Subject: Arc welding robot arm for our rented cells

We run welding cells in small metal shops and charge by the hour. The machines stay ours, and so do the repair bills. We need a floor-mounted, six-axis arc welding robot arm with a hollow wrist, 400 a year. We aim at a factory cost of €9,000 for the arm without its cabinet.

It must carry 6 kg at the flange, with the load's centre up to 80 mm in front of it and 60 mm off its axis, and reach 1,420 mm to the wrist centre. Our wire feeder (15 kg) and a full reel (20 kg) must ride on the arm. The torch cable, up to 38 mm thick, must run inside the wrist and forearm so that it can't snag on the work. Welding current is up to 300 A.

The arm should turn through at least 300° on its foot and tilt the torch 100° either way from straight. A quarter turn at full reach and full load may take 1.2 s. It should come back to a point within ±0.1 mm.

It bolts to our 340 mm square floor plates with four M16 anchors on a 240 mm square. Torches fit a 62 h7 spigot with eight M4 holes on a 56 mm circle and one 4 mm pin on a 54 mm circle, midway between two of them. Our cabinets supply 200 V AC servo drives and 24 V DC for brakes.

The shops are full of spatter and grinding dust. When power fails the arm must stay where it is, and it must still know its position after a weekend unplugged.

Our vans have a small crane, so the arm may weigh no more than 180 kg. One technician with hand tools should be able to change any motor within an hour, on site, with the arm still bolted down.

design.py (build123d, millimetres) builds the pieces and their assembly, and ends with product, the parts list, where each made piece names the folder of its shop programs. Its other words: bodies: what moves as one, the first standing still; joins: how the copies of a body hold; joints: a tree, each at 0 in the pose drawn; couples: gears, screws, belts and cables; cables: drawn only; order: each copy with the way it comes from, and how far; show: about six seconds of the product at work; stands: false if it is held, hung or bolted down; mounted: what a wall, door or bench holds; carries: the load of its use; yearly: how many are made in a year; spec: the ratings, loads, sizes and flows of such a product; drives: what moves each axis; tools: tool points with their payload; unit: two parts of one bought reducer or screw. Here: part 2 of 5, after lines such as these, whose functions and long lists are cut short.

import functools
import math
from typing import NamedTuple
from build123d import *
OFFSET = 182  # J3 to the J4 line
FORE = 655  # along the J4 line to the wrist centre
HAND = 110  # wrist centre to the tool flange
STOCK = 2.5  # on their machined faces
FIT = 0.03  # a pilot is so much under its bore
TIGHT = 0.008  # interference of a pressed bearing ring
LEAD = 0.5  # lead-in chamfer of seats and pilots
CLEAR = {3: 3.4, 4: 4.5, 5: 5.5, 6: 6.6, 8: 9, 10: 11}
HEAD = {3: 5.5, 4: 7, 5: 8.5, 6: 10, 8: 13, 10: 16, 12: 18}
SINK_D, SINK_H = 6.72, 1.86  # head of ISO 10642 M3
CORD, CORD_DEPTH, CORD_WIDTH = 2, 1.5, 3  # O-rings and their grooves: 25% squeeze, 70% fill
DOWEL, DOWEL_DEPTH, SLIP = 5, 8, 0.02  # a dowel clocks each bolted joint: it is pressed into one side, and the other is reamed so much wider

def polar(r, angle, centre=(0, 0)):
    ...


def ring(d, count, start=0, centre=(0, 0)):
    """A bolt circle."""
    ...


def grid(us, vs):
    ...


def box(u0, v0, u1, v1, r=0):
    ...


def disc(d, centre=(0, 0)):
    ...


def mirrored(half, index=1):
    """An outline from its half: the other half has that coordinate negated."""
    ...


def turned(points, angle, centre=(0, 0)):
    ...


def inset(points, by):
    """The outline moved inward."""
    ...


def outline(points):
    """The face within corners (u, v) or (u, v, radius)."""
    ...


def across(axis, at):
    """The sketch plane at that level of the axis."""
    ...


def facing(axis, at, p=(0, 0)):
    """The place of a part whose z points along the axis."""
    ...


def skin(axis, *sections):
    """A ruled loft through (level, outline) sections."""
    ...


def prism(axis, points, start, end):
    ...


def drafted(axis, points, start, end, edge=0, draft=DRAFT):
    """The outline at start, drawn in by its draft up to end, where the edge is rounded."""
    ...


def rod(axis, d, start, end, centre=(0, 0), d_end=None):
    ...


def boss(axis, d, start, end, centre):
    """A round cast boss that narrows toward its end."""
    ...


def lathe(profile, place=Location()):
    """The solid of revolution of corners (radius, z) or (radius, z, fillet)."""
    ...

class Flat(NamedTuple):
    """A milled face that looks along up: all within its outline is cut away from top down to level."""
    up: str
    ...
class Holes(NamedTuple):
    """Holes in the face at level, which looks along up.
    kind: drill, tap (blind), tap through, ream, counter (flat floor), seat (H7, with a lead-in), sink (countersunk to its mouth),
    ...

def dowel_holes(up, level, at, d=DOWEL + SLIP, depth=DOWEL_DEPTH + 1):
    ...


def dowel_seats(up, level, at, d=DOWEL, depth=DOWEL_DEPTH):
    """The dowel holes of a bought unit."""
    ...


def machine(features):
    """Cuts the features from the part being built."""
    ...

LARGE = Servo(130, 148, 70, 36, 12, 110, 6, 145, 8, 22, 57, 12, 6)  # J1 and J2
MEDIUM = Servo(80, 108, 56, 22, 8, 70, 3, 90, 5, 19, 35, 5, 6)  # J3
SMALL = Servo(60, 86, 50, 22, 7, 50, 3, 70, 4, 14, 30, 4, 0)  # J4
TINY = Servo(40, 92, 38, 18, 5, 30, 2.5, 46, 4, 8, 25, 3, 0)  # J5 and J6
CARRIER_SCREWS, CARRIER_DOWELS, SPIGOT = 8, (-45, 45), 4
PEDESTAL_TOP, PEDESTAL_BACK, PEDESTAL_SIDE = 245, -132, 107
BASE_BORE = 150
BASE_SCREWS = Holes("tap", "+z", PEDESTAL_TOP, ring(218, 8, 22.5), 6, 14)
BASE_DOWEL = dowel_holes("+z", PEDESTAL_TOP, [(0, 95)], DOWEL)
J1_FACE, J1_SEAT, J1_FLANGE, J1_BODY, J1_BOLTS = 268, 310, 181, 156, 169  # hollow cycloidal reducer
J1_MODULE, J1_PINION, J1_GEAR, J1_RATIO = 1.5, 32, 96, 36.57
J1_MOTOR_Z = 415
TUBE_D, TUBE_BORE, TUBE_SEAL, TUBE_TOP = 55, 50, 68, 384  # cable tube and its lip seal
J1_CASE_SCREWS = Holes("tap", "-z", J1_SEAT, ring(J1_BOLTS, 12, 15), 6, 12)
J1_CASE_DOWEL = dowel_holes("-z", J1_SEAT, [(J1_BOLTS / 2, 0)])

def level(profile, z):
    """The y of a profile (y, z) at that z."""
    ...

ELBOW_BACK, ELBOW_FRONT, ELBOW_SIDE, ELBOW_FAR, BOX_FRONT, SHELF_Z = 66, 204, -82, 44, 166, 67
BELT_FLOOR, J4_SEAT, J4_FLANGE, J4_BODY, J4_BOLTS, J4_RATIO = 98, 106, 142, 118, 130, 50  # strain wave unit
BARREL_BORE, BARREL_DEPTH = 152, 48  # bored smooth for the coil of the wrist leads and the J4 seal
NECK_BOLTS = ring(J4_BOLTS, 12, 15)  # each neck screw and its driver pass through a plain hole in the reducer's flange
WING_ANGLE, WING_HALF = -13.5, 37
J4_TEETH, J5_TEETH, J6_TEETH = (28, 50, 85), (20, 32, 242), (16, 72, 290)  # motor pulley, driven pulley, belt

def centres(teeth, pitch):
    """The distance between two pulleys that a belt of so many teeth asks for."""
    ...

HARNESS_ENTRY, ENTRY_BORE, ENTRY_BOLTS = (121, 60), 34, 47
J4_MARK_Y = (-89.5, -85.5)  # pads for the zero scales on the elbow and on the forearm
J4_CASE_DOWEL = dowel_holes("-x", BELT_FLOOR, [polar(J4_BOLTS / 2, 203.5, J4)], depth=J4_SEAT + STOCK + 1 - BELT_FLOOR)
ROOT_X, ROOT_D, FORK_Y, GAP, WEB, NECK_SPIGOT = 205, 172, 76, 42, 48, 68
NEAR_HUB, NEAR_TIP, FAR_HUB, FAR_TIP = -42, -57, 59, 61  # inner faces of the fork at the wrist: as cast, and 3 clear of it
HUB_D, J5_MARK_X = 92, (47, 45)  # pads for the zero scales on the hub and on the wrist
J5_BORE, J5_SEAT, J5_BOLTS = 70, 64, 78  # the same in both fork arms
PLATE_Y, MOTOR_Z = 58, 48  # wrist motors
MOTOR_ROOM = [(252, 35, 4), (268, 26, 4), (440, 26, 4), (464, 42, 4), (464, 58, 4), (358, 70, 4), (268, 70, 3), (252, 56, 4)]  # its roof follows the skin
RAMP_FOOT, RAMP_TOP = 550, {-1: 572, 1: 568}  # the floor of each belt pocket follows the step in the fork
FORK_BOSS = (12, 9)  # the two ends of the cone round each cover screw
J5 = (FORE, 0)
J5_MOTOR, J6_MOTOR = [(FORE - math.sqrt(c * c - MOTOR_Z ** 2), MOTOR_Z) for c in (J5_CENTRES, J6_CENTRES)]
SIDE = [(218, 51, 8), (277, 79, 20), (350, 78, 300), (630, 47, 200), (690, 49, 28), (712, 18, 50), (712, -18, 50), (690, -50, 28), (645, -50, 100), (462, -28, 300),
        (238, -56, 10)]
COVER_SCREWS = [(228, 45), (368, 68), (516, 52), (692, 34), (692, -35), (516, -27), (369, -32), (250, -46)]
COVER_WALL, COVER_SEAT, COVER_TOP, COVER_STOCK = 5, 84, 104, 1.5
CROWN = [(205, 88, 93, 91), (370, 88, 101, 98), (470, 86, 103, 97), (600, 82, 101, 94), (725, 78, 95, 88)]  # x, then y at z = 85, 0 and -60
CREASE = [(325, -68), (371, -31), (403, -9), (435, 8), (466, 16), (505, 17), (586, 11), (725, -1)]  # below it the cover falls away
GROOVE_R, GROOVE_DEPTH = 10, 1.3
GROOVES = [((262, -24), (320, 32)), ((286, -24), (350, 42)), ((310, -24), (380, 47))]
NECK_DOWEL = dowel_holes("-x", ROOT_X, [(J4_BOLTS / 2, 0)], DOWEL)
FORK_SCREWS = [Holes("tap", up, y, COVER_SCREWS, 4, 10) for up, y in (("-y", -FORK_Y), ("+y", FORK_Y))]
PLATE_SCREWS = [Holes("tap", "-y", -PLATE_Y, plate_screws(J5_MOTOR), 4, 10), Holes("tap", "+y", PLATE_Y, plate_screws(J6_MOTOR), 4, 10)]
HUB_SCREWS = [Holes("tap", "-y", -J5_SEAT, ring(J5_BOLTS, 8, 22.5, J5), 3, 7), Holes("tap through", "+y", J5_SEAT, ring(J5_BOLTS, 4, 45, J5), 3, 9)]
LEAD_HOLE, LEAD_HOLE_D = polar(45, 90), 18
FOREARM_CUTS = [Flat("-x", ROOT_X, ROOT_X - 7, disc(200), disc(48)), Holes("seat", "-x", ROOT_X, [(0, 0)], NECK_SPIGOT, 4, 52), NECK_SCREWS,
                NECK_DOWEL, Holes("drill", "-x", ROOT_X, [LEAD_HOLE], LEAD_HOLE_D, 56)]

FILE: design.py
for side, up, motor, k in ((-1, "-y", J5_MOTOR, 0), (1, "+y", J6_MOTOR, 1)):
    FOREARM_CUTS += [Flat(up, side * FORK_Y, side * (FORK_Y + 5), box(216, -85, 745, 108, 11), inset(SIDE, 14)), FORK_SCREWS[k],
                     Flat(up, side * PLATE_Y, side * (PLATE_Y + 5), box(motor[0] - 27, -18, motor[0] + 27, 30, 7)), PLATE_SCREWS[k],
                     Holes("counter", up, side * FORK_Y, [J5], 88, FORK_Y - J5_SEAT, J5_BORE - 2 * STOCK), HUB_SCREWS[k]]
FOREARM_CUTS += [Holes("seat", "-y", -J5_SEAT, [J5], J5_BORE, 25, J5_BORE - 2 * STOCK), Holes("seat", "+y", J5_SEAT, [J5], J5_BORE, 8, J5_BORE - 2 * STOCK)]


def fork_bosses(side):
    return [rod("y", FORK_BOSS[0], side * 40, side * 95, at, FORK_BOSS[1]) for at in COVER_SCREWS]


@functools.cache
def forearm_outside():
    lean = FORK_Y * math.tan(math.radians(1))
    with BuildPart() as body:
        add([drafted("y", inset(SIDE, -lean), 0, y, draft=1) for y in (-FORK_Y - STOCK, FORK_Y + STOCK)])
        root = [(0, ROOT_X - STOCK - 2.5), (ROOT_D / 2, ROOT_X - STOCK), (ROOT_D / 2, 213, 3), (69, 221, 30), (54, 252, 20), (40, 262), (0, 262)]
        add(lathe(root, facing("+x", 0)))
        add(drafted("y", box(ROOT_X - 2, -10, ROOT_X + 10.5, 10, 2), -60, -ROOT_D / 2))
        add(prism("y", box(ROOT_X - 9, -15, ROOT_X + 15, 15), J4_MARK_Y[1], -90), mode=Mode.SUBTRACT)
        for side, up in ((-1, "-y"), (1, "+y")):
            pocket = drafted("y", inset(SIDE, 7.5), side * WEB, side * 90, draft=-2)
            floor = side * (J5_SEAT + STOCK)
            pocket -= prism("z", [(RAMP_FOOT, 0), (RAMP_FOOT, side * WEB), (RAMP_TOP[side], floor), (740, floor), (740, 0)], -70, 70)
            pocket -= fork_bosses(side)
            pocket -= drafted("y", box(200, -70, 234, 70), side * 40, side * 68)
            x = (J5_MOTOR if side < 0 else J6_MOTOR)[0]
            pocket -= drafted("y", box(x - 22, -14, x + 22, 22, 6), side * 40, side * (PLATE_Y + STOCK))
            add(pocket, mode=Mode.SUBTRACT)
    return body.part


@functools.cache
def forearm_rooms():
    """The gap of the fork with the tunnel for the torch cable, and the room for the wrist motors."""
    with BuildPart() as gap:
        add(prism("z", [(472, -GAP, 26), (556, -GAP, 20), (574, NEAR_TIP, 20), (750, NEAR_TIP), (750, FAR_TIP), (574, FAR_TIP, 20), (556, GAP, 20), (472, GAP, 26)],
                  -90, 100))
        add([boss("y", HUB_D, NEAR_TIP - 2, NEAR_HUB, J5), boss("y", HUB_D, FAR_TIP + 2, FAR_HUB, J5),
             prism("y", box(FORE + 38, -10, FORE + J5_MARK_X[0], 10), NEAR_TIP - 2, NEAR_HUB)], mode=Mode.SUBTRACT)
        add(prism("z", box(256, -GAP + 0.5, 540, GAP - 0.5, 20), -89, 40) & prism("y",
                [(250, -95), (250, 27), (272, 20), (440, 20, 20), (505, 60), (545, 60), (545, -95)], -50, 50))
        add(rod("x", 52, 175, 260))
        add(rod("y", J5_BORE - 2 * STOCK, -100, 100, J5))
    return gap.part, prism("y", MOTOR_ROOM, -100, 100) - [*fork_bosses(-1), *fork_bosses(1)]


def make_forearm():
    with BuildPart() as fork:
        add(forearm_outside())
        add(forearm_rooms(), mode=Mode.SUBTRACT)
        machine(FOREARM_CUTS)
    return fork.part


def crown_y(x, z):
    """The height of the cover's crown."""
    top, middle, low = (level([(row[k], row[0]) for row in CROWN], x) for k in (1, 2, 3))
    return middle + z * ((top - middle) * (z + 60) / (85 * 145) + (low - middle) * (z - 85) / (60 * 145))


def roof(less):
    """All that lies so far under the cover's crown and its lower facet."""
    def under(x, top, low, *between):
        curve = Edge.make_spline([(x, y - less, z) for y, z in (top, *between, low)])
        a, b = curve.position_at(0), curve.position_at(1)
        return Wire([curve, *Wire.make_polygon([b, (x, 40, b.Z), (x, 40, a.Z), a], close=False).edges()])
    crown = Solid.make_loft([under(x, (top, 85), (low, -60), (middle, 0)) for x, top, middle, low in CROWN])
    facet = [(x, crown_y(x, z), z) for x, z in CREASE]
    scoop = Solid.make_loft([Wire.make_polygon([(x, y - less + 0.22 * (40 - z), 40), (x, y - less - 0.22 * (75 + z), -75), (x, 140, -75), (x, 140, 40)])
                             for x, y, z in facet])
    return crown - scoop


@functools.cache
def cover_outside():
    """The far cover; the near one is its mirror image."""
    with BuildPart() as cover:
        add(drafted("y", SIDE, FORK_Y - COVER_STOCK, 110, draft=3) & roof(0))
        fillet([e for e in cover.edges() if min(v.Y for v in e.vertices()) > FORK_Y and len({f
                for f in cover.faces() if e in f.edges() and abs(f.normal_at().Y) > 0.7}) == 1], 3)
        for (x0, z0), (x1, z1) in GROOVES:
            points = [Vector(x, crown_y(x, z) + GROOVE_R - GROOVE_DEPTH, z) for x, z in ((x0, z0), ((x0 + x1) / 2, (z0 + z1) / 2), (x1, z1))]
            path = Edge.make_three_point_arc(*points)
            add(Solid.sweep(Face(Wire.make_circle(GROOVE_R, Plane(points[0], x_dir=path.normal(), z_dir=path % 0))), path), mode=Mode.SUBTRACT)
            add([Solid.make_sphere(GROOVE_R + 0.1, Plane(p, z_dir=(0, 0, 1))) for p in points[::2]], mode=Mode.SUBTRACT)
    return cover.part


@functools.cache
def cover_room():
    """The hollow of the cover, round the bosses of its screws."""
    return (drafted("y", inset(SIDE, COVER_WALL), FORK_Y - 3, 110, draft=3) & roof(COVER_WALL)) - [rod("y", 12, FORK_Y - 4, 110, at, 16) for at in COVER_SCREWS]


def cover_cuts(side):
    inner, outer = ("-y", "+y")[::side]
    return [Flat(inner, side * FORK_Y, side * (FORK_Y - 4), box(195, -80, 735, 102, 25), inset(SIDE, 14)),
            Holes("counter", outer, side * COVER_TOP, COVER_SCREWS, 9, COVER_TOP - COVER_SEAT),
            Holes("drill", inner, side * FORK_Y, COVER_SCREWS, CLEAR[4], COVER_SEAT - FORK_Y)]


def make_far_cover():
    with BuildPart() as cover:
        add(cover_outside())
        add(cover_room(), mode=Mode.SUBTRACT)
        machine(cover_cuts(1))
    return cover.part


def make_near_cover():
    with BuildPart() as cover:
        add(mirror(cover_outside(), Plane.XZ, mode=Mode.PRIVATE))
        add(mirror(cover_room(), Plane.XZ, mode=Mode.PRIVATE), mode=Mode.SUBTRACT)
        machine(cover_cuts(-1))
    return cover.part


# ---------------------------------------------------------------- wrist housing
CHEEK_Y, CHEEK_IN, CHEEK_D, LUMP_Y, BOWL_Z = -39, -27, 88, 56, -84
BOWL = mirrored([(0, -53.8), (23, -53, 22), (54, -22, 22), (54, 26, 22), (26, 57, 22), (0, 57.8)], 0)
J6_MODULE, J6_PINION, J6_GEAR, BEVEL_TEETH = 0.8, 17, 83, (15, 30)
PINION_Y = J6_MODULE * (J6_PINION + J6_GEAR) / 2
ROLLER, ROLLER_Z, GEAR_ROOM_Z = (60, 90, 13), -76, -59  # crossed roller bearing and the level of its upper face
LUMP_D, LUMP_TOP, STEM_HALF, CHAMBER = 50, 19, 18, 28  # round the bevel pair
BEARING, PINION_BEARING_Z = (8, 19, 6), (-25, -49)  # 698, on the pinion shaft and on the cross shaft
# The pinion shaft runs in an eccentric sleeve that goes in from above. Turning it 30 degrees either way moves the pinion 0.1 in its mesh; a set screw locks it.
SLEEVE_D, SLEEVE_Z, ECCENTRIC, SLEEVE_SHIM, CAP_D = 24, (-51, -9.5), 0.2, 0.2, 26
SLEEVE_AT = (ECCENTRIC, PINION_Y)
CIRCLIP_GROOVE = (20, 1.1)  # for DIN 472 19 x 1

CHEEK_SEATS = Holes("counter", "+y", CHEEK_IN, [p for p in ring(62, 16, 11.25) if p[1] > -20], 7.5, 3.2)
CHEEK_SCREWS = Holes("drill", "-y", CHEEK_Y, CHEEK_SEATS.at, CLEAR[3], CHEEK_IN - CHEEK_Y)
CHEEK_DOWEL = dowel_holes("-y", CHEEK_Y, [(0, -31)], 3, 6)
TRUNNION_SCREWS = Holes("tap", "+y", LUMP_Y, [polar(20.5, a) for a in (30, 150, 210, 330)], 3, 8)
SLEEVE_SCREW = Holes("tap through", "+x", STEM_HALF, [(PINION_Y, -34)], 5, 7)
BOWL_SCREWS = Holes("tap", "-z", BOWL_Z, ring(99, 8, 22.5), 4, 10)
WRIST_CUTS = [
    Flat("-z", BOWL_Z, BOWL_Z - 6, box(-70, -70, 70, 74, 25), disc(60)),
    Holes("seat", "-z", BOWL_Z, [(0, 0)], ROLLER[1], ROLLER_Z - BOWL_Z, 76), Holes("counter", "-z", ROLLER_Z, [(0, 0)], 81, 1, 76),
    Holes("counter", "-z", GEAR_ROOM_Z - 3, [(0, 0)], 62, 3, 46), Holes("seat", "-z", GEAR_ROOM_Z, [(0, 0)], 58, 5, 46),
    Holes("counter", "-z", BOWL_Z, [(0, PINION_Y)], 21, GEAR_ROOM_Z - BOWL_Z),
    Holes("counter", "-z", GEAR_ROOM_Z, [(0, PINION_Y)], 17, 10), BOWL_SCREWS,
    Flat("-y", CHEEK_Y, CHEEK_Y - 9, box(-56, -51, 56, 56, 11), disc(42)), Holes("seat", "-y", CHEEK_Y, [(0, 0)], 50, 14, 45), CHEEK_SCREWS, CHEEK_DOWEL,
    Flat("+y", LUMP_Y, LUMP_Y + 5, box(-40, -59, 40, 40, 11)), Holes("seat", "+y", LUMP_Y, [(0, 0)], CHAMBER, LUMP_Y - PINION_Y), TRUNNION_SCREWS, CHEEK_SEATS,
    Flat("+z", LUMP_TOP, LUMP_D / 2 + 1, box(-26, 12, 26, 68, 11)), Holes("seat", "+z", LUMP_TOP, [SLEEVE_AT], CAP_D, LUMP_TOP + 12),
    Holes("seat", "+z", -12, [SLEEVE_AT], SLEEVE_D, -12 - SLEEVE_Z[0] + SLEEVE_SHIM)]


@functools.cache
def wrist_outside():
    r = CHEEK_D / 2
    with BuildPart() as body:
        add(skin("z", (BOWL_Z - STOCK, BOWL), (-60, BOWL), (-50, inset(BOWL, 9))))
        add(prism("y", [(-r, -56), (r, -56), (r, r, r), (-r, r, r)], CHEEK_Y - STOCK, CHEEK_IN))
        fillet(body.faces().filter_by(Plane.XZ).sort_by(Axis.Y)[-1].edges().filter_by(lambda e: e.center().Z > 5), 3)
        for x in (-r + 0.5, r - 8.5):  # ribs
            add(prism("x", [(CHEEK_IN - 4, 4), (CHEEK_IN + 2, 2, 4), (-14, -48, 8), (0, -56), (CHEEK_IN - 4, -56)], x, x + 8))
        add(prism("y", box(r - 6, -10, J5_MARK_X[1], 10), CHEEK_Y - STOCK, CHEEK_IN - 1))
        lump = rod("y", LUMP_D, 23, LUMP_Y + STOCK).fuse(prism("y", box(-STEM_HALF, -58, STEM_HALF, 0), 23, LUMP_Y + STOCK))
        add(lump.fillet(4, lump.faces().sort_by(Axis.Y)[0].edges().filter_by(lambda e: e.center().Z > -57)))
    return body.part


@functools.cache
def wrist_room():
    """The way of the torch cable and the room of the J6 gear."""
    roof = GEAR_ROOM_Z - STOCK + 1
    return lathe([(0, -110), (38, -110), (38, roof, 3), (23, roof), (23, -45), (0, -45)]), rod("y", 45, -60, CHEEK_IN + 3)


def make_wrist_housing():
    with BuildPart() as wrist:
        add(wrist_outside())
        add(wrist_room(), mode=Mode.SUBTRACT)
        machine([*WRIST_CUTS, SLEEVE_SCREW])
    return wrist.part


# ---------------------------------------------------------------- servo motors (flange face on z = 0, shaft up, leads toward -y)
SOCKETS = [(-LARGE.frame / 2 - 3, -128), (-LARGE.cap / 2 - 7, -LARGE.length - 17)]  # power and encoder: (y, z)
OUTLET = 9  # height of the smaller motors' lead outlet
WRIST_SOCKETS = Holes("counter", "-z", -TINY.length - TINY.cap_length - 4, grid([-8, 8], [0]), 12, 6)  # power and encoder


def groove(bore, z):
    """The groove of an O-ring in a face that looks up."""
    return Holes("groove", "+z", z, [(0, 0)], bore - 0.2, CORD_DEPTH).solids()[0]


def pilot_groove(d, z):
    """The groove of an O-ring round a reducer's pilot."""
    return lathe(box(d / 2 - CORD_DEPTH, z - CORD_WIDTH / 2, d / 2 + 1, z + CORD_WIDTH / 2))


def stack(m):
    """Levels of the stator's two ends and of the brake's far end."""
    return -m.flange - 0.08 * m.length, -0.66 * m.length, -0.92 * m.length


def screw_room(m):
    """Where the notches at the body's corners begin."""
    return m.bolts / 2 / math.sqrt(2) - HEAD[m.screw] / 2 - 1.5


def servo_case(m):
    half, notch, bevel = m.frame / 2, screw_room(m), 0.04 * m.frame
    corner = [(half, notch - bevel, 1.5), (notch + bevel, notch, 1.5), (notch, notch + bevel, 1.5), (notch - bevel, half, 1.5)]
    top, _, bottom = stack(m)
    with BuildPart() as case:
        extrude(outline(box(-half, -half, half, half, 0.09 * m.frame)), -m.flange)
        with Locations(*ring(m.bolts, 4, 45)):
            Hole(CLEAR[m.screw] / 2, m.flange + 1)
        add(prism("z", [p for k in range(4) for p in turned(corner, 90 * k)], -m.flange, -m.length))
        if m is LARGE:  # cooling grooves
            add([prism("z", turned(box(half - 3, y - 1.5, half + 1, y + 1.5), 90 * k), -m.length - 1, -48) for k in range(4) for y in (-27, -20, 20, 27)],
                mode=Mode.SUBTRACT)
        pilot = (m.pilot - FIT) / 2
        add(lathe([(0, 0), (pilot, 0), (pilot, m.pilot_length - LEAD), (pilot - LEAD, m.pilot_length), (0, m.pilot_length)]))
        if m is not TINY:  # encoder cap, with its flange and screws
            add(rod("z", m.cap + 0.1 * m.frame, -m.length, -m.length - 2.5))
            add([rod("z", 0.05 * m.frame + 2, -m.length, -m.length - 5, at) for at in ring(m.cap + 0.1 * m.frame + 1, 4, 45)])
        end = -m.length - m.cap_length
        add(lathe([(0, -m.length), (m.cap / 2, -m.length), (m.cap / 2 - 1, end, 3), (0, end)]))
        if m is LARGE:  # sockets of the plugs
            add([prism("y", box(-16, z - 14, 16, z + 14, 4), -20, y) for y, z in SOCKETS])
            machine(Holes("counter", "-y", y, [(0, z)], 12, 6) for y, z in SOCKETS)
        if m is TINY:
            add(prism("z", box(-16, -8, 16, 8, 7.5), end + 3, WRIST_SOCKETS.level))
            machine([WRIST_SOCKETS])
        if m in (MEDIUM, SMALL):  # outlet of the leads
            add(prism("y", box(-10, end + 6, 10, -m.length + 12, 3), -m.cap / 2 + 6, -half - OUTLET))
        r, bore, inside = m.shaft / 2 + 0.05, 1.4 * notch - 2, m.cap / 2 - 4
        add(lathe([(0, 9), (r + 1.5, 9), (r + 1.5, top), (bore, top), (bore, bottom), (r, bottom), (r, -m.length - 3), (inside, -m.length - 3), (inside, end + 3),
                   (0, end + 3)]), mode=Mode.SUBTRACT)
    return case.part


def servo_rotor(m):
    top, end, _ = stack(m)
    r, tail = m.shaft / 2, -m.length - 0.5 * m.cap_length
    tip = r - FIT / 2
    with BuildPart() as rotor:
        add(lathe([(0, m.shaft_length), (tip - LEAD, m.shaft_length), (tip, m.shaft_length - LEAD), (tip, m.shoulder), (r + 1.5, m.shoulder), (r + 1.5, top - 0.1),
                   (0.22 * m.frame, top - 0.1), (0.22 * m.frame, end), (r, end), (r, tail), (0, tail)]))
        if m.key:
            add(prism("x", box(-m.key / 2 + FIT, m.shoulder + 3, m.key / 2 - FIT, m.shaft_length - 3, m.key / 2 - 0.1), r - 3, r + 2.5))
            add(rod("z", 6, m.shaft_length - 18, m.shaft_length), mode=Mode.SUBTRACT)
        else:  # flat for the set screw
            add(prism("x", box(-r, m.shoulder + 1, r, m.shaft_length + 1), r - 0.5, r + 1), mode=Mode.SUBTRACT)
    return rotor.part


def servo_ring(m, inner, start, end, outer=None):
    return lathe(box(inner, start, outer or 1.4 * screw_room(m) - 2, end))


def servo_stator(m):
    top, end, _ = stack(m)
    return servo_ring(m, 0.22 * m.frame + 0.5, end, top)


def servo_brake(m):
    _, end, bottom = stack(m)
    return servo_ring(m, m.shaft / 2 + 0.3, bottom, end - 0.1)


def servo_encoder(m):
    return servo_ring(m, m.shaft / 2 + 0.3, -m.length - 0.6 * m.cap_length, -m.length - 3, m.cap / 2 - 4)


def angled_plug(d, reach):
    """A round angled plug on its socket; its lead leaves along x."""
    with BuildPart() as plug:
        add([rod("z", 12, -6, 0), rod("z", d + 4, 0, 7), rod("z", d, 7, 0.8 * d), rod("x", d, 0, reach, (0, 0.8 * d))])
        with Locations((0, 0, 0.8 * d)):
            Sphere(d / 2 + 0.4)
        add(prism("x", ring(1.25 * d, 6, 0, (0, 0.8 * d)), 0.55 * reach, 0.85 * reach))
    return plug.part


# ---------------------------------------------------------------- reducers (bought; their insides are left out)
J1_CARRIER_SCREWS = Holes("counter", "-z", J1_FACE, ring(96, 8, 22.5), 8, 16)
J1_CARRIER_DOWEL = dowel_seats("-z", J1_FACE, [(48, 0)])
J1_INPUT_Z, J1_INPUT_PILOT, J1_PILOT = 334, 66, 70
J1_RING, PILOT_RING = 76, 6  # bore of the O-ring within the carrier's screws; those of the cases lie so far from the flange
J1_GEAR_SCREWS = Holes("counter", "+z", J1_INPUT_Z, ring(77, 6), 5, 8)
J4_OUTPUT, J4_INPUT, J4_INPUT_D, J4_BORE = 144, 87, 72, 56
J4_FLANGE_SCREWS = Holes("counter", "-z", J4_SEAT, ring(J4_BOLTS, 12, 15 + WING_ANGLE), 5, 12)
J4_OUTPUT_SCREWS = Holes("counter", "+z", J4_OUTPUT, ring(90, 8), 5, 12)
J4_OUTPUT_DOWEL = dowel_seats("+z", J4_OUTPUT, [polar(45, 22.5)])
J4_PULLEY_SCREWS = Holes("counter", "-z", J4_INPUT, ring(64, 6), 3, 9)
J5_RATIO, J5_FLANGE = 50, 86
J5_OUTPUT_SCREWS = Holes("counter", "+z", CHEEK_Y, ring(62, 16, 11.25), 3, 9)
BELT_Y, PULLEY_HALF, PULLEY_SEAT = 76.85, 6.35, 78  # middle of the wrist's belts; half a pulley's width; face under its end washer
KEY_AT = PULLEY_SEAT - 4
J6_DISH = 8.5  # the J6 pulley is dished over the trunnion, and its hub lies so much further out


def tapped(*features):
    """The "threads" of a bought unit."""
    return [t for f in features for t in f._replace(kind="tap").threads()]


def make_j1_reducer_case():
    r = (J1_BODY - FIT) / 2
    with BuildPart() as case:
        add(lathe([(62, 274), (r, 274), (r, 290), (J1_FLANGE / 2, 290), (J1_FLANGE / 2, J1_SEAT), (r, J1_SEAT), (r, 325), (r - 1, 326), (62, 326), (62, 318), (68, 318),
                   (68, 282), (62, 282)]))
        machine([Holes("drill", "+z", J1_SEAT, J1_CASE_SCREWS.at, CLEAR[6], 21), dowel_seats("+z", J1_SEAT, J1_CASE_DOWEL.at)])
        add(pilot_groove(J1_BODY, J1_SEAT + PILOT_RING), mode=Mode.SUBTRACT)
    return case.part


def make_j1_reducer_carrier():
    with BuildPart() as carrier:
        add(lathe([(J1_PILOT / 2, J1_FACE), (61.95, J1_FACE), (61.95, 282.05), (67.95, 282.05), (67.95, 317.95), (61.95, 317.95), (61.95, 324), (37.05, 324),
                   (37.05, 310),
                   (41, 310), (41, 296), (28.5, 296), (28.5, J1_FACE + 4), (J1_PILOT / 2, J1_FACE + 4)]))
        machine([J1_CARRIER_SCREWS, J1_CARRIER_DOWEL])
        add(facing("-z", J1_FACE) * groove(J1_RING, 0), mode=Mode.SUBTRACT)
    return carrier.part


def make_j1_reducer_input():
    r = (J1_INPUT_PILOT - FIT) / 2
    with BuildPart() as sleeve:
        add(lathe([(29, 296.05), (40.95, 296.05), (40.95, 309.95), (37, 309.95), (37, 325), (44, 325), (44, J1_INPUT_Z), (r, J1_INPUT_Z), (r, J1_INPUT_Z + 4),
                   (29, J1_INPUT_Z + 4)]))
        machine([J1_GEAR_SCREWS])
    return sleeve.part


def carrier_screws(u):
    return Holes("counter", "+z", u.face, ring(u.carrier_bolts, CARRIER_SCREWS, 22.5), u.carrier_screw, 18)


def cycloidal_case(u):
    r, bore = (u.body - FIT) / 2, u.carrier / 2
    with BuildPart() as case:
        add(lathe([(10.5, -u.back), (r - 1, -u.back), (r, 1 - u.back), (r, 0), (u.flange / 2, 0), (u.flange / 2, u.thick - 1), (u.flange / 2 - 1, u.thick), (r, u.thick),
                   (r, u.face - 6),
                   (bore, u.face - 6), (bore, 22), (bore + 4, 22), (bore + 4, -12), (bore, -12), (bore, 3 - u.back), (10.5, 3 - u.back)]))
        machine([Holes("drill", "+z", u.thick, ring(u.bolts, u.count, 180 / u.count), CLEAR[u.screw], u.thick + 0.5), Holes("drill", "-z", -u.back, ring(60, 4), 20, 3),
                 dowel_seats("-z", 0, [(u.bolts / 2, 0)])])
        add(pilot_groove(u.body, -PILOT_RING), mode=Mode.SUBTRACT)
    return case.part


def cycloidal_carrier(u):
    r, spigot = u.carrier / 2 - 0.05, (u.spigot - FIT) / 2
    with BuildPart() as carrier:
        add(lathe([(10.05, 4 - u.back), (r, 4 - u.back), (r, -11.95), (r + 4, -11.95), (r + 4, 21.95), (r, 21.95), (r, u.face), (spigot, u.face),
                   (spigot, u.face + SPIGOT - LEAD),
                   (spigot - LEAD, u.face + SPIGOT), (u.sleeve / 2 + 0.3, u.face + SPIGOT), (u.sleeve / 2 + 0.3, 28), (10.05, 28)]))
        machine([carrier_screws(u), dowel_seats("+z", u.face, [polar(u.carrier_bolts / 2, a) for a in CARRIER_DOWELS])])
        add(groove(u.carrier - 12, u.face), mode=Mode.SUBTRACT)
    return carrier.part


def input_gear(u, m, length):
    """The reducer's input gear, keyed to the motor's shaft, in the motor's frame."""
    end = m.shaft_length + 1
    with BuildPart() as gear:
        add(lathe([(m.shaft / 2, m.shoulder), (u.sleeve / 2, m.shoulder), (u.sleeve / 2, end + 8), (10, end + 8), (10, length), (CLEAR[6] / 2, length),
                   (CLEAR[6] / 2, end), (m.shaft / 2, end)]))
        add(prism("z", box(0, -m.key / 2, m.shaft / 2 + 2.8, m.key / 2), m.shoulder - 1, end), mode=Mode.SUBTRACT)
    return gear.part

def make_j4_reducer_case():
    r = (J4_BODY - FIT) / 2
    with BuildPart() as case:
        add(lathe([(36.05, 95), (r - 1, 95), (r, 96), (r, J4_SEAT), (J4_FLANGE / 2, J4_SEAT), (J4_FLANGE / 2, J4_SEAT + 12), (61, J4_SEAT + 12), (61, 140), (54.05, 140),
                   (54.05, 136),
                   (57, 136), (57, 124), (44, 124), (44, 108), (36.05, 108)]))
        machine([J4_FLANGE_SCREWS, Holes("drill", "-z", J4_SEAT, NECK_BOLTS, HEAD[4] + 0.5, 13),
                 dowel_seats("-z", J4_SEAT, [(y, z - OFFSET) for y, z in J4_CASE_DOWEL.at])])
    return case.part


def make_j4_reducer_output():
    with BuildPart() as output:
        add(lathe([(36.05, 124.05), (56.95, 124.05), (56.95, 135.95), (54, 135.95), (54, J4_OUTPUT), (NECK_SPIGOT / 2, J4_OUTPUT), (NECK_SPIGOT / 2, J4_OUTPUT - 4),
                   (J4_BORE / 2, J4_OUTPUT - 4), (J4_BORE / 2, 136), (36.05, 136)]))
        machine([J4_OUTPUT_SCREWS, J4_OUTPUT_DOWEL])
    return output.part


def make_j4_reducer_input():
    r = (J4_INPUT_D - FIT) / 2
    with BuildPart() as sleeve:
        add(lathe([(J4_BORE / 2, J4_INPUT), (r, J4_INPUT), (r, 108.05), (43.95, 108.05), (43.95, 123.95), (r, 123.95), (r, 135), (J4_BORE / 2, 135)]))
        machine([J4_PULLEY_SCREWS])
    return sleeve.part


def make_j5_reducer_case():
    r = (J5_BORE - FIT) / 2
    with BuildPart() as case:
        add(lathe([(6.05, -69), (J5_FLANGE / 2, -69), (J5_FLANGE / 2, -J5_SEAT), (r, -J5_SEAT), (r, -50.5), (r - LEAD, -50), (26.05, -50), (26.05, -52), (29, -52),
                   (29, -57), (20, -57), (20, -63), (6.05, -63)]))
        machine([Holes("drill", "+z", -J5_SEAT, ring(J5_BOLTS, 8, 22.5), CLEAR[3], 6)])
    return case.part


def make_j5_reducer_output():
    r = 25 - FIT / 2
    with BuildPart() as output:
        add(lathe([(0, -56.95), (28.95, -56.95), (28.95, -52.05), (26, -52.05), (26, -49.7), (34.6, -49.7), (34.6, CHEEK_Y), (r, CHEEK_Y), (r, CHEEK_IN - 0.5),
                   (r - 1, CHEEK_IN + 0.5), (0, CHEEK_IN + 0.5)]))
        machine([J5_OUTPUT_SCREWS, dowel_seats("+z", CHEEK_Y, [(x, -z) for x, z in CHEEK_DOWEL.at], 3, 5)])
    return output.part


def shaft_end():
    """The key seat and the tapped hole in a shaft of 8 for a wrist pulley."""
    return [prism("x", box(-1, KEY_AT - 3, 1, KEY_AT + 3, 1), 2.8, 5), rod("z", 3, PULLEY_SEAT - 9, PULLEY_SEAT)]


def make_j5_reducer_input():
    r, seat = 4 - FIT / 2, BELT_Y - PULLEY_HALF
    with BuildPart() as shaft:
        add(lathe([(0, 57.05), (19.95, 57.05), (19.95, 62.95), (6, 62.95), (6, seat), (r, seat), (r, PULLEY_SEAT - 0.5), (0, PULLEY_SEAT - 0.5)]))
        add(shaft_end(), mode=Mode.SUBTRACT)
    return shaft.part


# ---------------------------------------------------------------- teeth and belts
BACKLASH = {J1_MODULE: 0.09, J6_MODULE: 0.01}  # of each gear; the J6 meshes are set to theirs by the sleeve and two shims
HTD = {3: (0.381, 0.8, 2, 1.28), 5: (0.572, 1.17, 3.2, 2.16)}  # pitch: land inside the pitch line, back outside it, groove width and depth
HTD_TOOTH, HTD_FLARE, HTD_TIP = (1.49, 2.06, 0.43), 6, 0.5  # 5M to ISO 13050: radius, height and root fillet of the belt's tooth; flank and tip radius of the groove
BELT_WIDTH, HUB_END = 9, -13.85


def flank(module, teeth, radius):
    """Half a tooth's angle at that radius: 20 degree involute."""
    involute = lambda a: math.tan(a) - a
    base = module * teeth / 2 * math.cos(math.radians(20))
    return math.degrees((math.pi / 2 - BACKLASH[module] / module) / teeth + involute(math.radians(20)) - involute(math.acos(min(base / radius, 1))))


def spur(module, teeth):
    """A spur gear's face, with a tooth on +x."""
    tip, root = module * (teeth / 2 + 1), module * (teeth / 2 - 1.25)
    low = max(root, module * teeth / 2 * math.cos(math.radians(20)))
    edges = []
    for k in range(teeth):
        at = lambda r, side, n=k: polar(r, 360 * n / teeth + side * flank(module, teeth, r))
        edges += [Edge.make_three_point_arc(at(low, side), at((low + tip) / 2, side), at(tip, side)) for side in (-1, 1)]
        edges += [Edge.make_line(at(root, side), at(low, side)) for side in (-1, 1) if low > root]
        edges += [Edge.make_three_point_arc(at(tip, -1), at(tip, 0), at(tip, 1)),
                  Edge.make_three_point_arc(at(root, 1), polar(root, 360 * (k + 0.5) / teeth), at(root, -1, k + 1))]
    return Face(Wire(edges))


def bevel(teeth, mate, body):
    """A straight bevel gear with its apex at the origin and a tooth on +x; body: the corners of its hub, from heel to toe."""
    m, cone, face = J6_MODULE, math.atan2(teeth, mate), 4
    reach, virtual = m * math.hypot(teeth, mate) / 2, teeth / math.cos(cone)
    on_cone = lambda h, f=1: (f * (reach * math.sin(cone) + h * math.cos(cone)), f * (reach * math.cos(cone) - h * math.sin(cone)))
    toe = 1 - face / reach
    gap = []
    for h in (-1.25 * m, -0.45 * m, 0, 0.5 * m, 1.15 * m):
        r, z = on_cone(h)
        gap.append((r, 180 / teeth - flank(m, virtual, m * virtual / 2 + h) / math.cos(cone), z))
    rays = [Vector(*polar(r, side * a), z) for side, points in ((1, gap), (-1, gap[::-1])) for r, a, z in points]
    middle = Vector(math.sin(cone), 0, math.cos(cone))
    cutter = Solid.make_loft([Wire.make_polygon([p * (f * reach / p.dot(middle)) for p in rays]) for f in (toe - 0.05, 1.08)], ruled=True)
    blank = lathe([on_cone(-1.6 * m, toe), on_cone(m, toe), on_cone(m), on_cone(-1.6 * m), *body])
    return blank - [Rot(0, 0, 360 * (k + 0.5) / teeth) * cutter for k in range(teeth)]


def belt_run(teeth, pitch):
    """Pitch radii, centre distance, slope and length of the free runs."""
    r1, r2, c = *(n * pitch / (2 * math.pi) for n in teeth[:2]), centres(teeth, pitch)
    slope = math.asin((r1 - r2) / c)
    return r1, r2, c, slope, c * math.cos(slope)


def belt(teeth, pitch):
    """An HTD belt round its motor pulley at the origin and its driven pulley on +x."""
    r1, r2, c, a, run = belt_run(teeth, pitch)
    land, back, width, depth = HTD[pitch]

    def point(s, h):
        wrap = r2 * (math.pi - 2 * a)
        if s < run:
            return (r1 + h) * math.sin(a) + s * math.cos(a), (r1 + h) * math.cos(a) - s * math.sin(a)
        if s < run + wrap:
            return polar(r2 + h, 90 - math.degrees(a + (s - run) / r2), (c, 0))
        if s < 2 * run + wrap:
            s -= run + wrap
            return c + (r2 + h) * math.sin(a) - s * math.cos(a), -(r2 + h) * math.cos(a) - s * math.sin(a)
        return polar(r1 + h, math.degrees(a - (s - 2 * run - wrap) / r1) - 90)
    half = [(0.24 * width, -0.75 * depth), (0.43 * width, 0)]  # a 3M tooth
    if pitch == 5:
        r, height, root = HTD_TOOTH
        half = [*[polar(r, angle, (0, r - height)) for angle in (-75, -45, -12)], (r + 0.1 * root, -0.55 * root), (r + root, 0)]
    tooth = [(u, h - land) for u, h in [*[(-u, h) for u, h in half[::-1]], *half]]
    inside = Wire.make_polygon([point((k + 0.5) * pitch + u, h) for k in range(teeth[2]) for u, h in tooth])
    (x1, y1), (x2, y2) = point(0, back), point(run, back)
    outside = Wire([Edge.make_line((x1, y1), (x2, y2)), Edge.make_three_point_arc((x2, y2), (c + r2 + back, 0), (x2, -y2)),
                    Edge.make_line((x2, -y2), (x1, -y1)), Edge.make_three_point_arc((x1, -y1), (-r1 - back, 0), (x1, y1))])
    return Solid.extrude(Face(outside, [inside]).translate((0, 0, -BELT_WIDTH / 2)), (0, 0, BELT_WIDTH))


def grooves(teeth, pitch, driven):
    """The radius of a pulley's teeth, and the angles of its grooves as they take the belt."""
    r1, r2, _, a, run = belt_run(teeth, pitch)
    first = 90 - math.degrees(a + (pitch / 2 - run) / r2 if driven else a - pitch / 2 / r1)
    return (r2 if driven else r1) - HTD[pitch][0], [first + 360 * k / teeth[driven] for k in range(teeth[driven])]


def groove_form(r, pitch):
    """A groove on +x of a pulley of that radius: round at its bottom, and in 5M flared and rounded at its tips."""
    _, _, width, depth = HTD[pitch]
    if pitch == 3:
        return box(r - depth, -width / 2, r + width, width / 2, width / 2)
    low = width / 2 * math.tan(math.radians(45 - HTD_FLARE / 2))
    high = low + depth * math.tan(math.radians(HTD_FLARE))
    return mirrored([(r + 2 * width, pitch / 2 + width, 0), (r, pitch / 2 + width, 0), (r, high, HTD_TIP), (r - depth, low, width / 2)])


def cut_grooves(teeth, pitch, driven, start, end):
    r, angles = grooves(teeth, pitch, driven)
    slot = prism("z", groove_form(r, pitch), start, end)
    for a in angles:
        add(Rot(0, 0, a) * slot, mode=Mode.SUBTRACT, clean=False)


def pulley(teeth, pitch, driven, bore, hub, hub_end):
    """A flanged pulley with the middle of its teeth on z = 0: with a set screw on a motor, dished and keyed on the J5 axis."""
    r, face = grooves(teeth, pitch, driven)[0], PULLEY_HALF - 1.2
    with BuildPart() as wheel:
        add(rod("z", 2 * r, -face, face))
        cut_grooves(teeth, pitch, driven, -face - 1, face + 1)
        add([rod("z", 2 * r + 4, side * face, side * PULLEY_HALF) for side in (-1, 1)])
        add(rod("z", hub, hub_end, 0))
        add(rod("z", bore, -20, 20), mode=Mode.SUBTRACT)
        if driven:
            add([rod("z", 2 * r - 9, PULLEY_SEAT - BELT_Y, 20), prism("z", box(0, -1, 5, 1), -20, 20)], mode=Mode.SUBTRACT)
        else:
            add(rod("x", 3, 0, hub, (0, HUB_END + 3.75)), mode=Mode.SUBTRACT)
    return wheel.part


def make_j6_pulley():
    r, face, seat = grooves(J6_TEETH, 3, 1)[0], PULLEY_HALF - 1.2, CROSS_Y[1] + BEARING[2] - BELT_Y
    with BuildPart() as wheel:
        add(rod("z", 2 * r, -face, face))
        cut_grooves(J6_TEETH, 3, 1, -face - 1, face + 1)
        add([rod("z", 2 * r + 4, side * face, side * PULLEY_HALF) for side in (-1, 1)])
        add(rod("z", 2 * r - 9, -20, seat + 1), mode=Mode.SUBTRACT)
        add([rod("z", 10.5, seat, PULLEY_HALF), rod("z", 16, face, PULLEY_SEAT + J6_DISH - BELT_Y)])
        add([rod("z", 8, -20, 20), prism("z", box(0, -1, 5, 1), -20, 20)], mode=Mode.SUBTRACT)
    return wheel.part


def make_bevel_pinion():
    """On its shank; z counts from the cone's apex."""
    shoulder, journal, end = (y - PINION_Y for y in (CROSS_Y[0], CROSS_Y[1] + BEARING[2], PULLEY_SEAT + J6_DISH - 0.5))
    r = 4 + TIGHT / 2
    with BuildPart() as pinion:
        add(bevel(*BEVEL_TEETH, [(5.2, 13.4), (5.2, shoulder), (r, shoulder), (r, journal - 0.2), (4 - FIT / 2, journal), (4 - FIT / 2, end), (0, end), (0, 8.8)]))
        add([Pos(0, 0, J6_DISH - PINION_Y) * s for s in shaft_end()], mode=Mode.SUBTRACT)
    return pinion.part


def make_bevel_wheel():
    foot = -PINION_BEARING_Z[0] - BEARING[2]
    with BuildPart() as wheel:
        add(bevel(*BEVEL_TEETH[::-1], [(10, 8.5), (7, 8.5), (7, 15), (5.5, 15), (5.5, foot), (4 - TIGHT / 2, foot), (4 - TIGHT / 2, 5)]))
        add(rod("x", WHEEL_PIN, -8, 8, (0, -WHEEL_PIN_Z)), mode=Mode.SUBTRACT)
    return wheel.part


# ---------------------------------------------------------------- turned pieces: (radius, level) round their section
def stepped(inside, outside):
    """A section from its bore and its outside, each as (diameter, from, to) in rising order; a fourth item "c" chamfers that step's open ends."""
    def side(steps, out):
        points = []
        for k, (d, a, b, *lead) in enumerate(steps):
            free = [bool(lead) and (not 0 <= j < len(steps) or out * (d - steps[j][0]) > 2 * LEAD) for j in (k - 1, k + 1)]
            r, c = d / 2, d / 2 - out * LEAD
            points += ([(c, a), (r, a + LEAD)] if free[0] else [(r, a)]) + ([(r, b - LEAD), (c, b)] if free[1] else [(r, b)])
        return points
    return side(outside, 1) + side(inside, -1)[::-1]


def turned_piece(section, features=()):
    with BuildPart() as piece:
        with BuildSketch(Plane.XZ):
            Polygon(*section, align=None)
        revolve(axis=Axis.Z)
        machine(features)
    return piece.part


FLANGE_LOW, FLANGE_TOP = PEDESTAL_TOP - 5, PEDESTAL_TOP + 8
BASE_FLANGE = stepped([(TUBE_D + 2 * CORD_WIDTH, FLANGE_LOW, FLANGE_LOW + CORD_DEPTH), (TUBE_D + FIT, FLANGE_LOW + CORD_DEPTH, J1_FACE + 3, "c")],
                      [(BASE_BORE - 3 * FIT, FLANGE_LOW, PEDESTAL_TOP, "c"), (230, PEDESTAL_TOP, FLANGE_TOP, "c"), (120, FLANGE_TOP, J1_FACE, "c"),
                       (J1_PILOT - FIT, J1_FACE, J1_FACE + 3, "c")])
TUBE_SCREWS = Holes("tap", "-z", FLANGE_LOW, ring(70, 6, 30), 4, 10)
BASE_FLANGE_CUTS = [Holes("drill", "-z", FLANGE_LOW, J1_CARRIER_SCREWS.at, CLEAR[8], J1_FACE - FLANGE_LOW),
                    Holes("drill", "-z", PEDESTAL_TOP, BASE_SCREWS.at, CLEAR[6], 8), TUBE_SCREWS,
                    dowel_holes("-z", PEDESTAL_TOP, BASE_DOWEL.at), dowel_holes("-z", FLANGE_LOW, J1_CARRIER_DOWEL.at, depth=J1_FACE - FLANGE_LOW + 1)]
J1_TUBE = stepped([(TUBE_BORE, FLANGE_LOW - 4, TUBE_TOP + 8, "c")], [(80, FLANGE_LOW - 4, FLANGE_LOW, "c"), (TUBE_D, FLANGE_LOW, TUBE_TOP + 8, "c")])
J1_TUBE_CUTS = [Holes("drill", "-z", FLANGE_LOW - 4, TUBE_SCREWS.at, CLEAR[4], 4)]
GUARD_Z = TUBE_TOP + 8  # a flared ring of acetal keeps the cables off the tube's rim
TUBE_GUARD = [(TUBE_D / 2 + 0.5, GUARD_Z - 6), (32, GUARD_Z - 6), (32, GUARD_Z + 8), (29, GUARD_Z + 8), (25.5, GUARD_Z + 5), (TUBE_BORE / 2 - 0.5, GUARD_Z + 2),
              (TUBE_BORE / 2 - 0.5, GUARD_Z), (TUBE_D / 2 - 0.05, GUARD_Z), (TUBE_D / 2 - 0.05, GUARD_Z - 5.5)]

GEAR_WEB, GEAR_FACE = J1_INPUT_Z + 9, 16
CENTRE_GEAR = stepped([(J1_INPUT_PILOT, J1_INPUT_Z, GEAR_WEB, "c"), (124, GEAR_WEB, J1_INPUT_Z + GEAR_FACE)],
                      [(J1_MODULE * (J1_GEAR + 2), J1_INPUT_Z, J1_INPUT_Z + GEAR_FACE)])
CENTRE_GEAR_CUTS = [Holes("drill", "-z", J1_INPUT_Z, J1_GEAR_SCREWS.at, CLEAR[5], GEAR_WEB - J1_INPUT_Z)]
PINION_END = J1_MOTOR_Z - J1_INPUT_Z + 1  # from the motor's face
PINION_TEETH = PINION_END - GEAR_FACE - 2
PINION = stepped([(LARGE.shaft, LARGE.shoulder, PINION_END, "c")], [(36, LARGE.shoulder, PINION_TEETH, "c"), (J1_MODULE * (J1_PINION + 2), PINION_TEETH, PINION_END)])
KEYWAY = LARGE.shaft / 2 + 2.8  # DIN 6885, key 6 x 6

HARNESS_D, WELD_D = 18, 12.5  # the welding cable is of 50 mm2
ENTRY_WAYS = [polar(-6.75, 25), polar(9.5, 25)]  # of these two in the flange
ENTRY_FLANGE = stepped([(ENTRY_BORE, 0, 14, "c")], [(56, 0, 4, "c"), (38, 4, 14, "c")])
ENTRY_FLANGE_CUTS = [Holes("drill", "-z", 0, ring(ENTRY_BOLTS, 4), CLEAR[4], 4)]

J4_BELT_X = 80
J4_PULLEY_BACK = J4_BELT_X - 6
J4_PULLEY = stepped([(J4_BORE, J4_PULLEY_BACK, J4_INPUT), (J4_INPUT_D, J4_INPUT, J4_INPUT + 2.5, "c")],
                    [(2 * grooves(J4_TEETH, 5, 1)[0], J4_PULLEY_BACK, J4_INPUT + 2.5)])
J4_PULLEY_CUTS = [Holes("drill", "-z", J4_PULLEY_BACK, J4_PULLEY_SCREWS.at, CLEAR[3], J4_INPUT - J4_PULLEY_BACK)]
GUIDE_D, GUIDE_COLLAR, NECK_END = 54, 60, ROOT_X + 4
# The neck is a spool for the wrist leads, with all screw heads sunk; an X-ring in its front flange seals the barrel.
SPOOL, SPOOL_D, OUTPUT_GRIP, NECK_GRIP = (J4_OUTPUT + 12, ROOT_X - 11), 66, 6.8, 6.8
X_RING, X_RING_X, NECK_GROOVE = (145.64, 3.53), ROOT_X - 6, 145.7  # AS 568-256
NECK = stepped([(GUIDE_D + 0.2, J4_OUTPUT - 3, NECK_END - 3), (GUIDE_COLLAR + 0.2, NECK_END - 3, NECK_END - 0.2)],
               [(NECK_SPIGOT - FIT, J4_OUTPUT - 3, J4_OUTPUT, "c"), (104, J4_OUTPUT, SPOOL[0]), (SPOOL_D, *SPOOL), (BARREL_BORE - 0.6, SPOOL[1], X_RING_X - 2),
                (NECK_GROOVE, X_RING_X - 2, X_RING_X + 2), (BARREL_BORE - 0.6, X_RING_X + 2, ROOT_X), (NECK_SPIGOT - FIT, ROOT_X, NECK_END - 0.2, "c")])
OUTPUT_DOWEL = dowel_holes("-z", J4_OUTPUT, J4_OUTPUT_DOWEL.at, DOWEL, 13)
NECK_CUTS = [Holes("drill", "+z", ROOT_X, NECK_BOLTS, CLEAR[4], ROOT_X - SPOOL[1]), dowel_holes("+z", ROOT_X, NECK_DOWEL.at, depth=ROOT_X - SPOOL[1] + 1),
             Holes("counter", "+z", ROOT_X, J4_OUTPUT_SCREWS.at, 9.5, ROOT_X - J4_OUTPUT - OUTPUT_GRIP),
             Holes("counter", "+z", ROOT_X, [LEAD_HOLE], LEAD_HOLE_D, ROOT_X - SPOOL[1] + 1),
             Holes("counter", "-z", SPOOL[1], NECK_BOLTS, 7.5, ROOT_X - SPOOL[1] - NECK_GRIP),
             Holes("drill", "-z", J4_OUTPUT, J4_OUTPUT_SCREWS.at, CLEAR[5], OUTPUT_GRIP), OUTPUT_DOWEL]
GUIDE_BACK = ELBOW_BACK - 11  # a V-ring on it seals against the rear plate
GUIDE_TUBE = stepped([(50, GUIDE_BACK, NECK_END, "c")], [(GUIDE_D, GUIDE_BACK, NECK_END - 3, "c"), (GUIDE_COLLAR, NECK_END - 3, NECK_END)])

SUPPORT, SUPPORT_Y, CROSS_Y = (25, 37, 7), LUMP_Y + 4.5, (LUMP_Y - 1, LUMP_Y + 17)  # bearings on the J5 axis
TRUNNION_SHIM_Y, TRUNNION_END = LUMP_Y + 0.5, CROSS_Y[1] + BEARING[2] - 0.5  # the shim sets the bevel pinion
TRUNNION = stepped([(BEARING[1], LUMP_Y - 2.5, CROSS_Y[0] + BEARING[2], "c"), (16.5, CROSS_Y[0] + BEARING[2], CROSS_Y[1]), (BEARING[1], CROSS_Y[1], TRUNNION_END, "c")],
                   [(CHAMBER - FIT, LUMP_Y - 2.5, TRUNNION_SHIM_Y, "c"), (LUMP_D, TRUNNION_SHIM_Y, LUMP_Y + 3.5), (28, LUMP_Y + 3.5, SUPPORT_Y),
                    (SUPPORT[0] + TIGHT, SUPPORT_Y, SUPPORT_Y + SUPPORT[2] + 1), (SUPPORT[0] - 0.6, SUPPORT_Y + SUPPORT[2] + 1, TRUNNION_END, "c")])
TRUNNION_CUTS = [Holes("sink", "+z", LUMP_Y + 3.5, TRUNNION_SCREWS.at, CLEAR[3], 3, mouth=SINK_D)]
SUPPORT_END = SUPPORT_Y + SUPPORT[2] + 0.5  # the outer ring floats: the J5 reducer alone locates the wrist
BEARING_RING = stepped([(55, LUMP_Y + 2, SUPPORT_Y - 0.5), (SUPPORT[1], SUPPORT_Y - 0.5, SUPPORT_END, "c"), (34, SUPPORT_END, SUPPORT_Y + 9)],
                       [(J5_BORE - 2 * FIT, LUMP_Y + 2, J5_SEAT, "c"), (J5_FLANGE, J5_SEAT, J5_SEAT + 3), (46, J5_SEAT + 3, SUPPORT_Y + 9)])
BEARING_RING_CUTS = [Holes("drill", "+z", J5_SEAT + 3, ring(J5_BOLTS, 4, 45), CLEAR[3], 3)]

J6_TEETH_Z, PINION_TOP = (-74, -63), -7
WHEEL_PIN, WHEEL_PIN_Z = 2.5, -12  # the bevel wheel is pressed on and pinned
PINION_SHAFT = stepped([(0, J6_TEETH_Z[0], PINION_TOP)], [(J6_MODULE * (J6_PINION + 2), *J6_TEETH_Z), (10.5, J6_TEETH_Z[1], PINION_BEARING_Z[1]),
                       (8 + TIGHT, PINION_BEARING_Z[1], PINION_TOP, "c")])
PINION_SHAFT_CUTS = [Holes("drill", "+x", 4.2, [(0, WHEEL_PIN_Z)], WHEEL_PIN, 8.4)]
CIRCLIP_Z = PINION_BEARING_Z[0] + BEARING[2]
SLEEVE_BLANK = stepped([(16.5, SLEEVE_Z[0], PINION_BEARING_Z[1]), (BEARING[1], PINION_BEARING_Z[1], SLEEVE_Z[1], "c")], [(SLEEVE_D + 0.5, *SLEEVE_Z, "c")])
SLEEVE_CUTS = [Flat("+z", WHEEL_PIN_Z - 2.5, SLEEVE_Z[1], turned(box(-16, -3, 16, 3, 2.5), a)) for a in (0, 90)]  # notches to turn it by, which also pass the pin
SPACER = stepped([(8.2, PINION_BEARING_Z[1] + 6, PINION_BEARING_Z[0])], [(11, PINION_BEARING_Z[1] + 6, PINION_BEARING_Z[0])])
FLANGE_BORE, ROLLER_LOW = 44, ROLLER_Z - ROLLER[2]
HOLLOW_GEAR = stepped([(FLANGE_BORE, ROLLER_Z - 3, GEAR_ROOM_Z + 4, "c")], [(ROLLER[0] - FIT, ROLLER_Z - 3, ROLLER_Z, "c"), (64, ROLLER_Z, J6_TEETH_Z[0]),
                      (J6_MODULE * (J6_GEAR + 2), *J6_TEETH_Z), (50, J6_TEETH_Z[1], GEAR_ROOM_Z + 4, "c")])
FLANGE_JOINT = [p for k, p in enumerate(ring(52, 8, 22.5)) if k % 4 != 1]
HOLLOW_GEAR_CUTS = [Holes("tap", "-z", ROLLER_Z - 3, FLANGE_JOINT, 3, 9)]
TOOL_FLANGE = stepped([(FLANGE_BORE, -HAND, ROLLER_Z - 3.5, "c")],
                      [(62 - FIT, -HAND, -HAND + 9, "c"), (68, -HAND + 9, ROLLER_LOW, "c"), (ROLLER[0] - FIT, ROLLER_LOW, ROLLER_Z - 3.5, "c")])
FLANGE_SINK = 3.2  # the screw heads fill their counterbores, so that the torch's pin enters its own hole only
TOOL_FLANGE_CUTS = [Holes("tap", "-z", -HAND, ring(56, 8), 4, 9), Holes("ream", "-z", -HAND, [polar(27, 67.5)], 4, 8),  # torch mount: 62 h7, eight M4 on 56, pin 4 H7
                    Holes("counter", "-z", -HAND, FLANGE_JOINT, 6, FLANGE_SINK), Holes("drill", "-z", -HAND + FLANGE_SINK, FLANGE_JOINT, CLEAR[3], 27.5)]
WRIST_COVER_D = 122  # turned round, then milled to the bowl's outline
WRIST_COVER_TOP = BOWL_Z - 0.2  # short of the housing, so that its screws clamp the bearing
WRIST_COVER = [(35, -100), (44, -100), (46, -95), (WRIST_COVER_D / 2, -95), (WRIST_COVER_D / 2, WRIST_COVER_TOP), (ROLLER[1] / 2 + LEAD, WRIST_COVER_TOP),
               (ROLLER[1] / 2 + FIT, WRIST_COVER_TOP - LEAD), (ROLLER[1] / 2 + FIT, ROLLER_LOW), (41, ROLLER_LOW), (41, ROLLER_LOW - 8), (35, ROLLER_LOW - 8)]
WRIST_COVER_CUTS = [Holes("counter", "-z", -100, BOWL_SCREWS.at, 7.5, 8), Holes("drill", "-z", -92, BOWL_SCREWS.at, CLEAR[4], 8),
                    Holes("ream", "-z", -95, [(0, 51)], 4, 6)]  # a gauge with two pins, in this hole and the flange's, sets J6 to zero


def toothed(section, module, teeth, start, end, features=()):
    with BuildPart() as gear:
        add(turned_piece(section, features))
        gaps = Face(Wire.make_circle(module * (teeth / 2 + 2)), [spur(module, teeth).outer_wire()])
        extrude(Pos(0, 0, start) * gaps, end - start, dir=(0, 0, 1), mode=Mode.SUBTRACT)
    return gear.part


def make_base_flange():
    return turned_piece(BASE_FLANGE, BASE_FLANGE_CUTS)


def make_cable_tube():
    return turned_piece(J1_TUBE, J1_TUBE_CUTS)


def make_tube_guard():
    return turned_piece(TUBE_GUARD)


def make_centre_gear():
    return toothed(CENTRE_GEAR, J1_MODULE, J1_GEAR, J1_INPUT_Z, J1_INPUT_Z + GEAR_FACE, CENTRE_GEAR_CUTS)


def make_j1_pinion():
    with BuildPart() as pinion:
        add(toothed(PINION, J1_MODULE, J1_PINION, PINION_TEETH, PINION_END))
        add(prism("z", box(0, -LARGE.key / 2, KEYWAY, LARGE.key / 2), 0, PINION_END + 1), mode=Mode.SUBTRACT)
    return pinion.part


def make_harness_flange():
    return turned_piece(ENTRY_FLANGE, ENTRY_FLANGE_CUTS)


def make_j4_pulley():
    with BuildPart() as wheel:
        add(turned_piece(J4_PULLEY, J4_PULLEY_CUTS))
        cut_grooves(J4_TEETH, 5, 1, J4_PULLEY_BACK - 1, J4_BELT_X + 6)
    return wheel.part


def make_j4_neck():
    return turned_piece(NECK, NECK_CUTS)


def make_guide_tube():
    return turned_piece(GUIDE_TUBE)


def make_trunnion():
    return turned_piece(TRUNNION, TRUNNION_CUTS)


def make_bearing_ring():
    return turned_piece(BEARING_RING, BEARING_RING_CUTS)


def make_pinion_shaft():
    return toothed(PINION_SHAFT, J6_MODULE, J6_PINION, *J6_TEETH_Z, PINION_SHAFT_CUTS)


def make_pinion_sleeve():
    with BuildPart() as sleeve:
        add(turned_piece(SLEEVE_BLANK, SLEEVE_CUTS))
        add(rod("z", CIRCLIP_GROOVE[0], CIRCLIP_Z, CIRCLIP_Z + CIRCLIP_GROOVE[1]), mode=Mode.SUBTRACT)
        add(rod("z", SLEEVE_D - 0.02, SLEEVE_Z[0] - 1, SLEEVE_Z[1] + 1, (ECCENTRIC, 0)), mode=Mode.INTERSECT)
    return sleeve.part


def make_bearing_spacer():
    return turned_piece(SPACER)


def make_hollow_gear():
    return toothed(HOLLOW_GEAR, J6_MODULE, J6_GEAR, *J6_TEETH_Z, HOLLOW_GEAR_CUTS)


def make_tool_flange():
    return turned_piece(TOOL_FLANGE, TOOL_FLANGE_CUTS)


def make_wrist_cover():
    with BuildPart() as cover:
        add(turned_piece(WRIST_COVER, WRIST_COVER_CUTS))
        extrude(across("z", -HAND) * outline(BOWL), HAND, dir=(0, 0, 1), mode=Mode.INTERSECT)
    return cover.part


STOP_BLOCK, STOP_FOOT, STOP_POST = (123, 145, 44), 8, (8, 32)  # x from and to, half its length; height of its foot; half width and height of its post
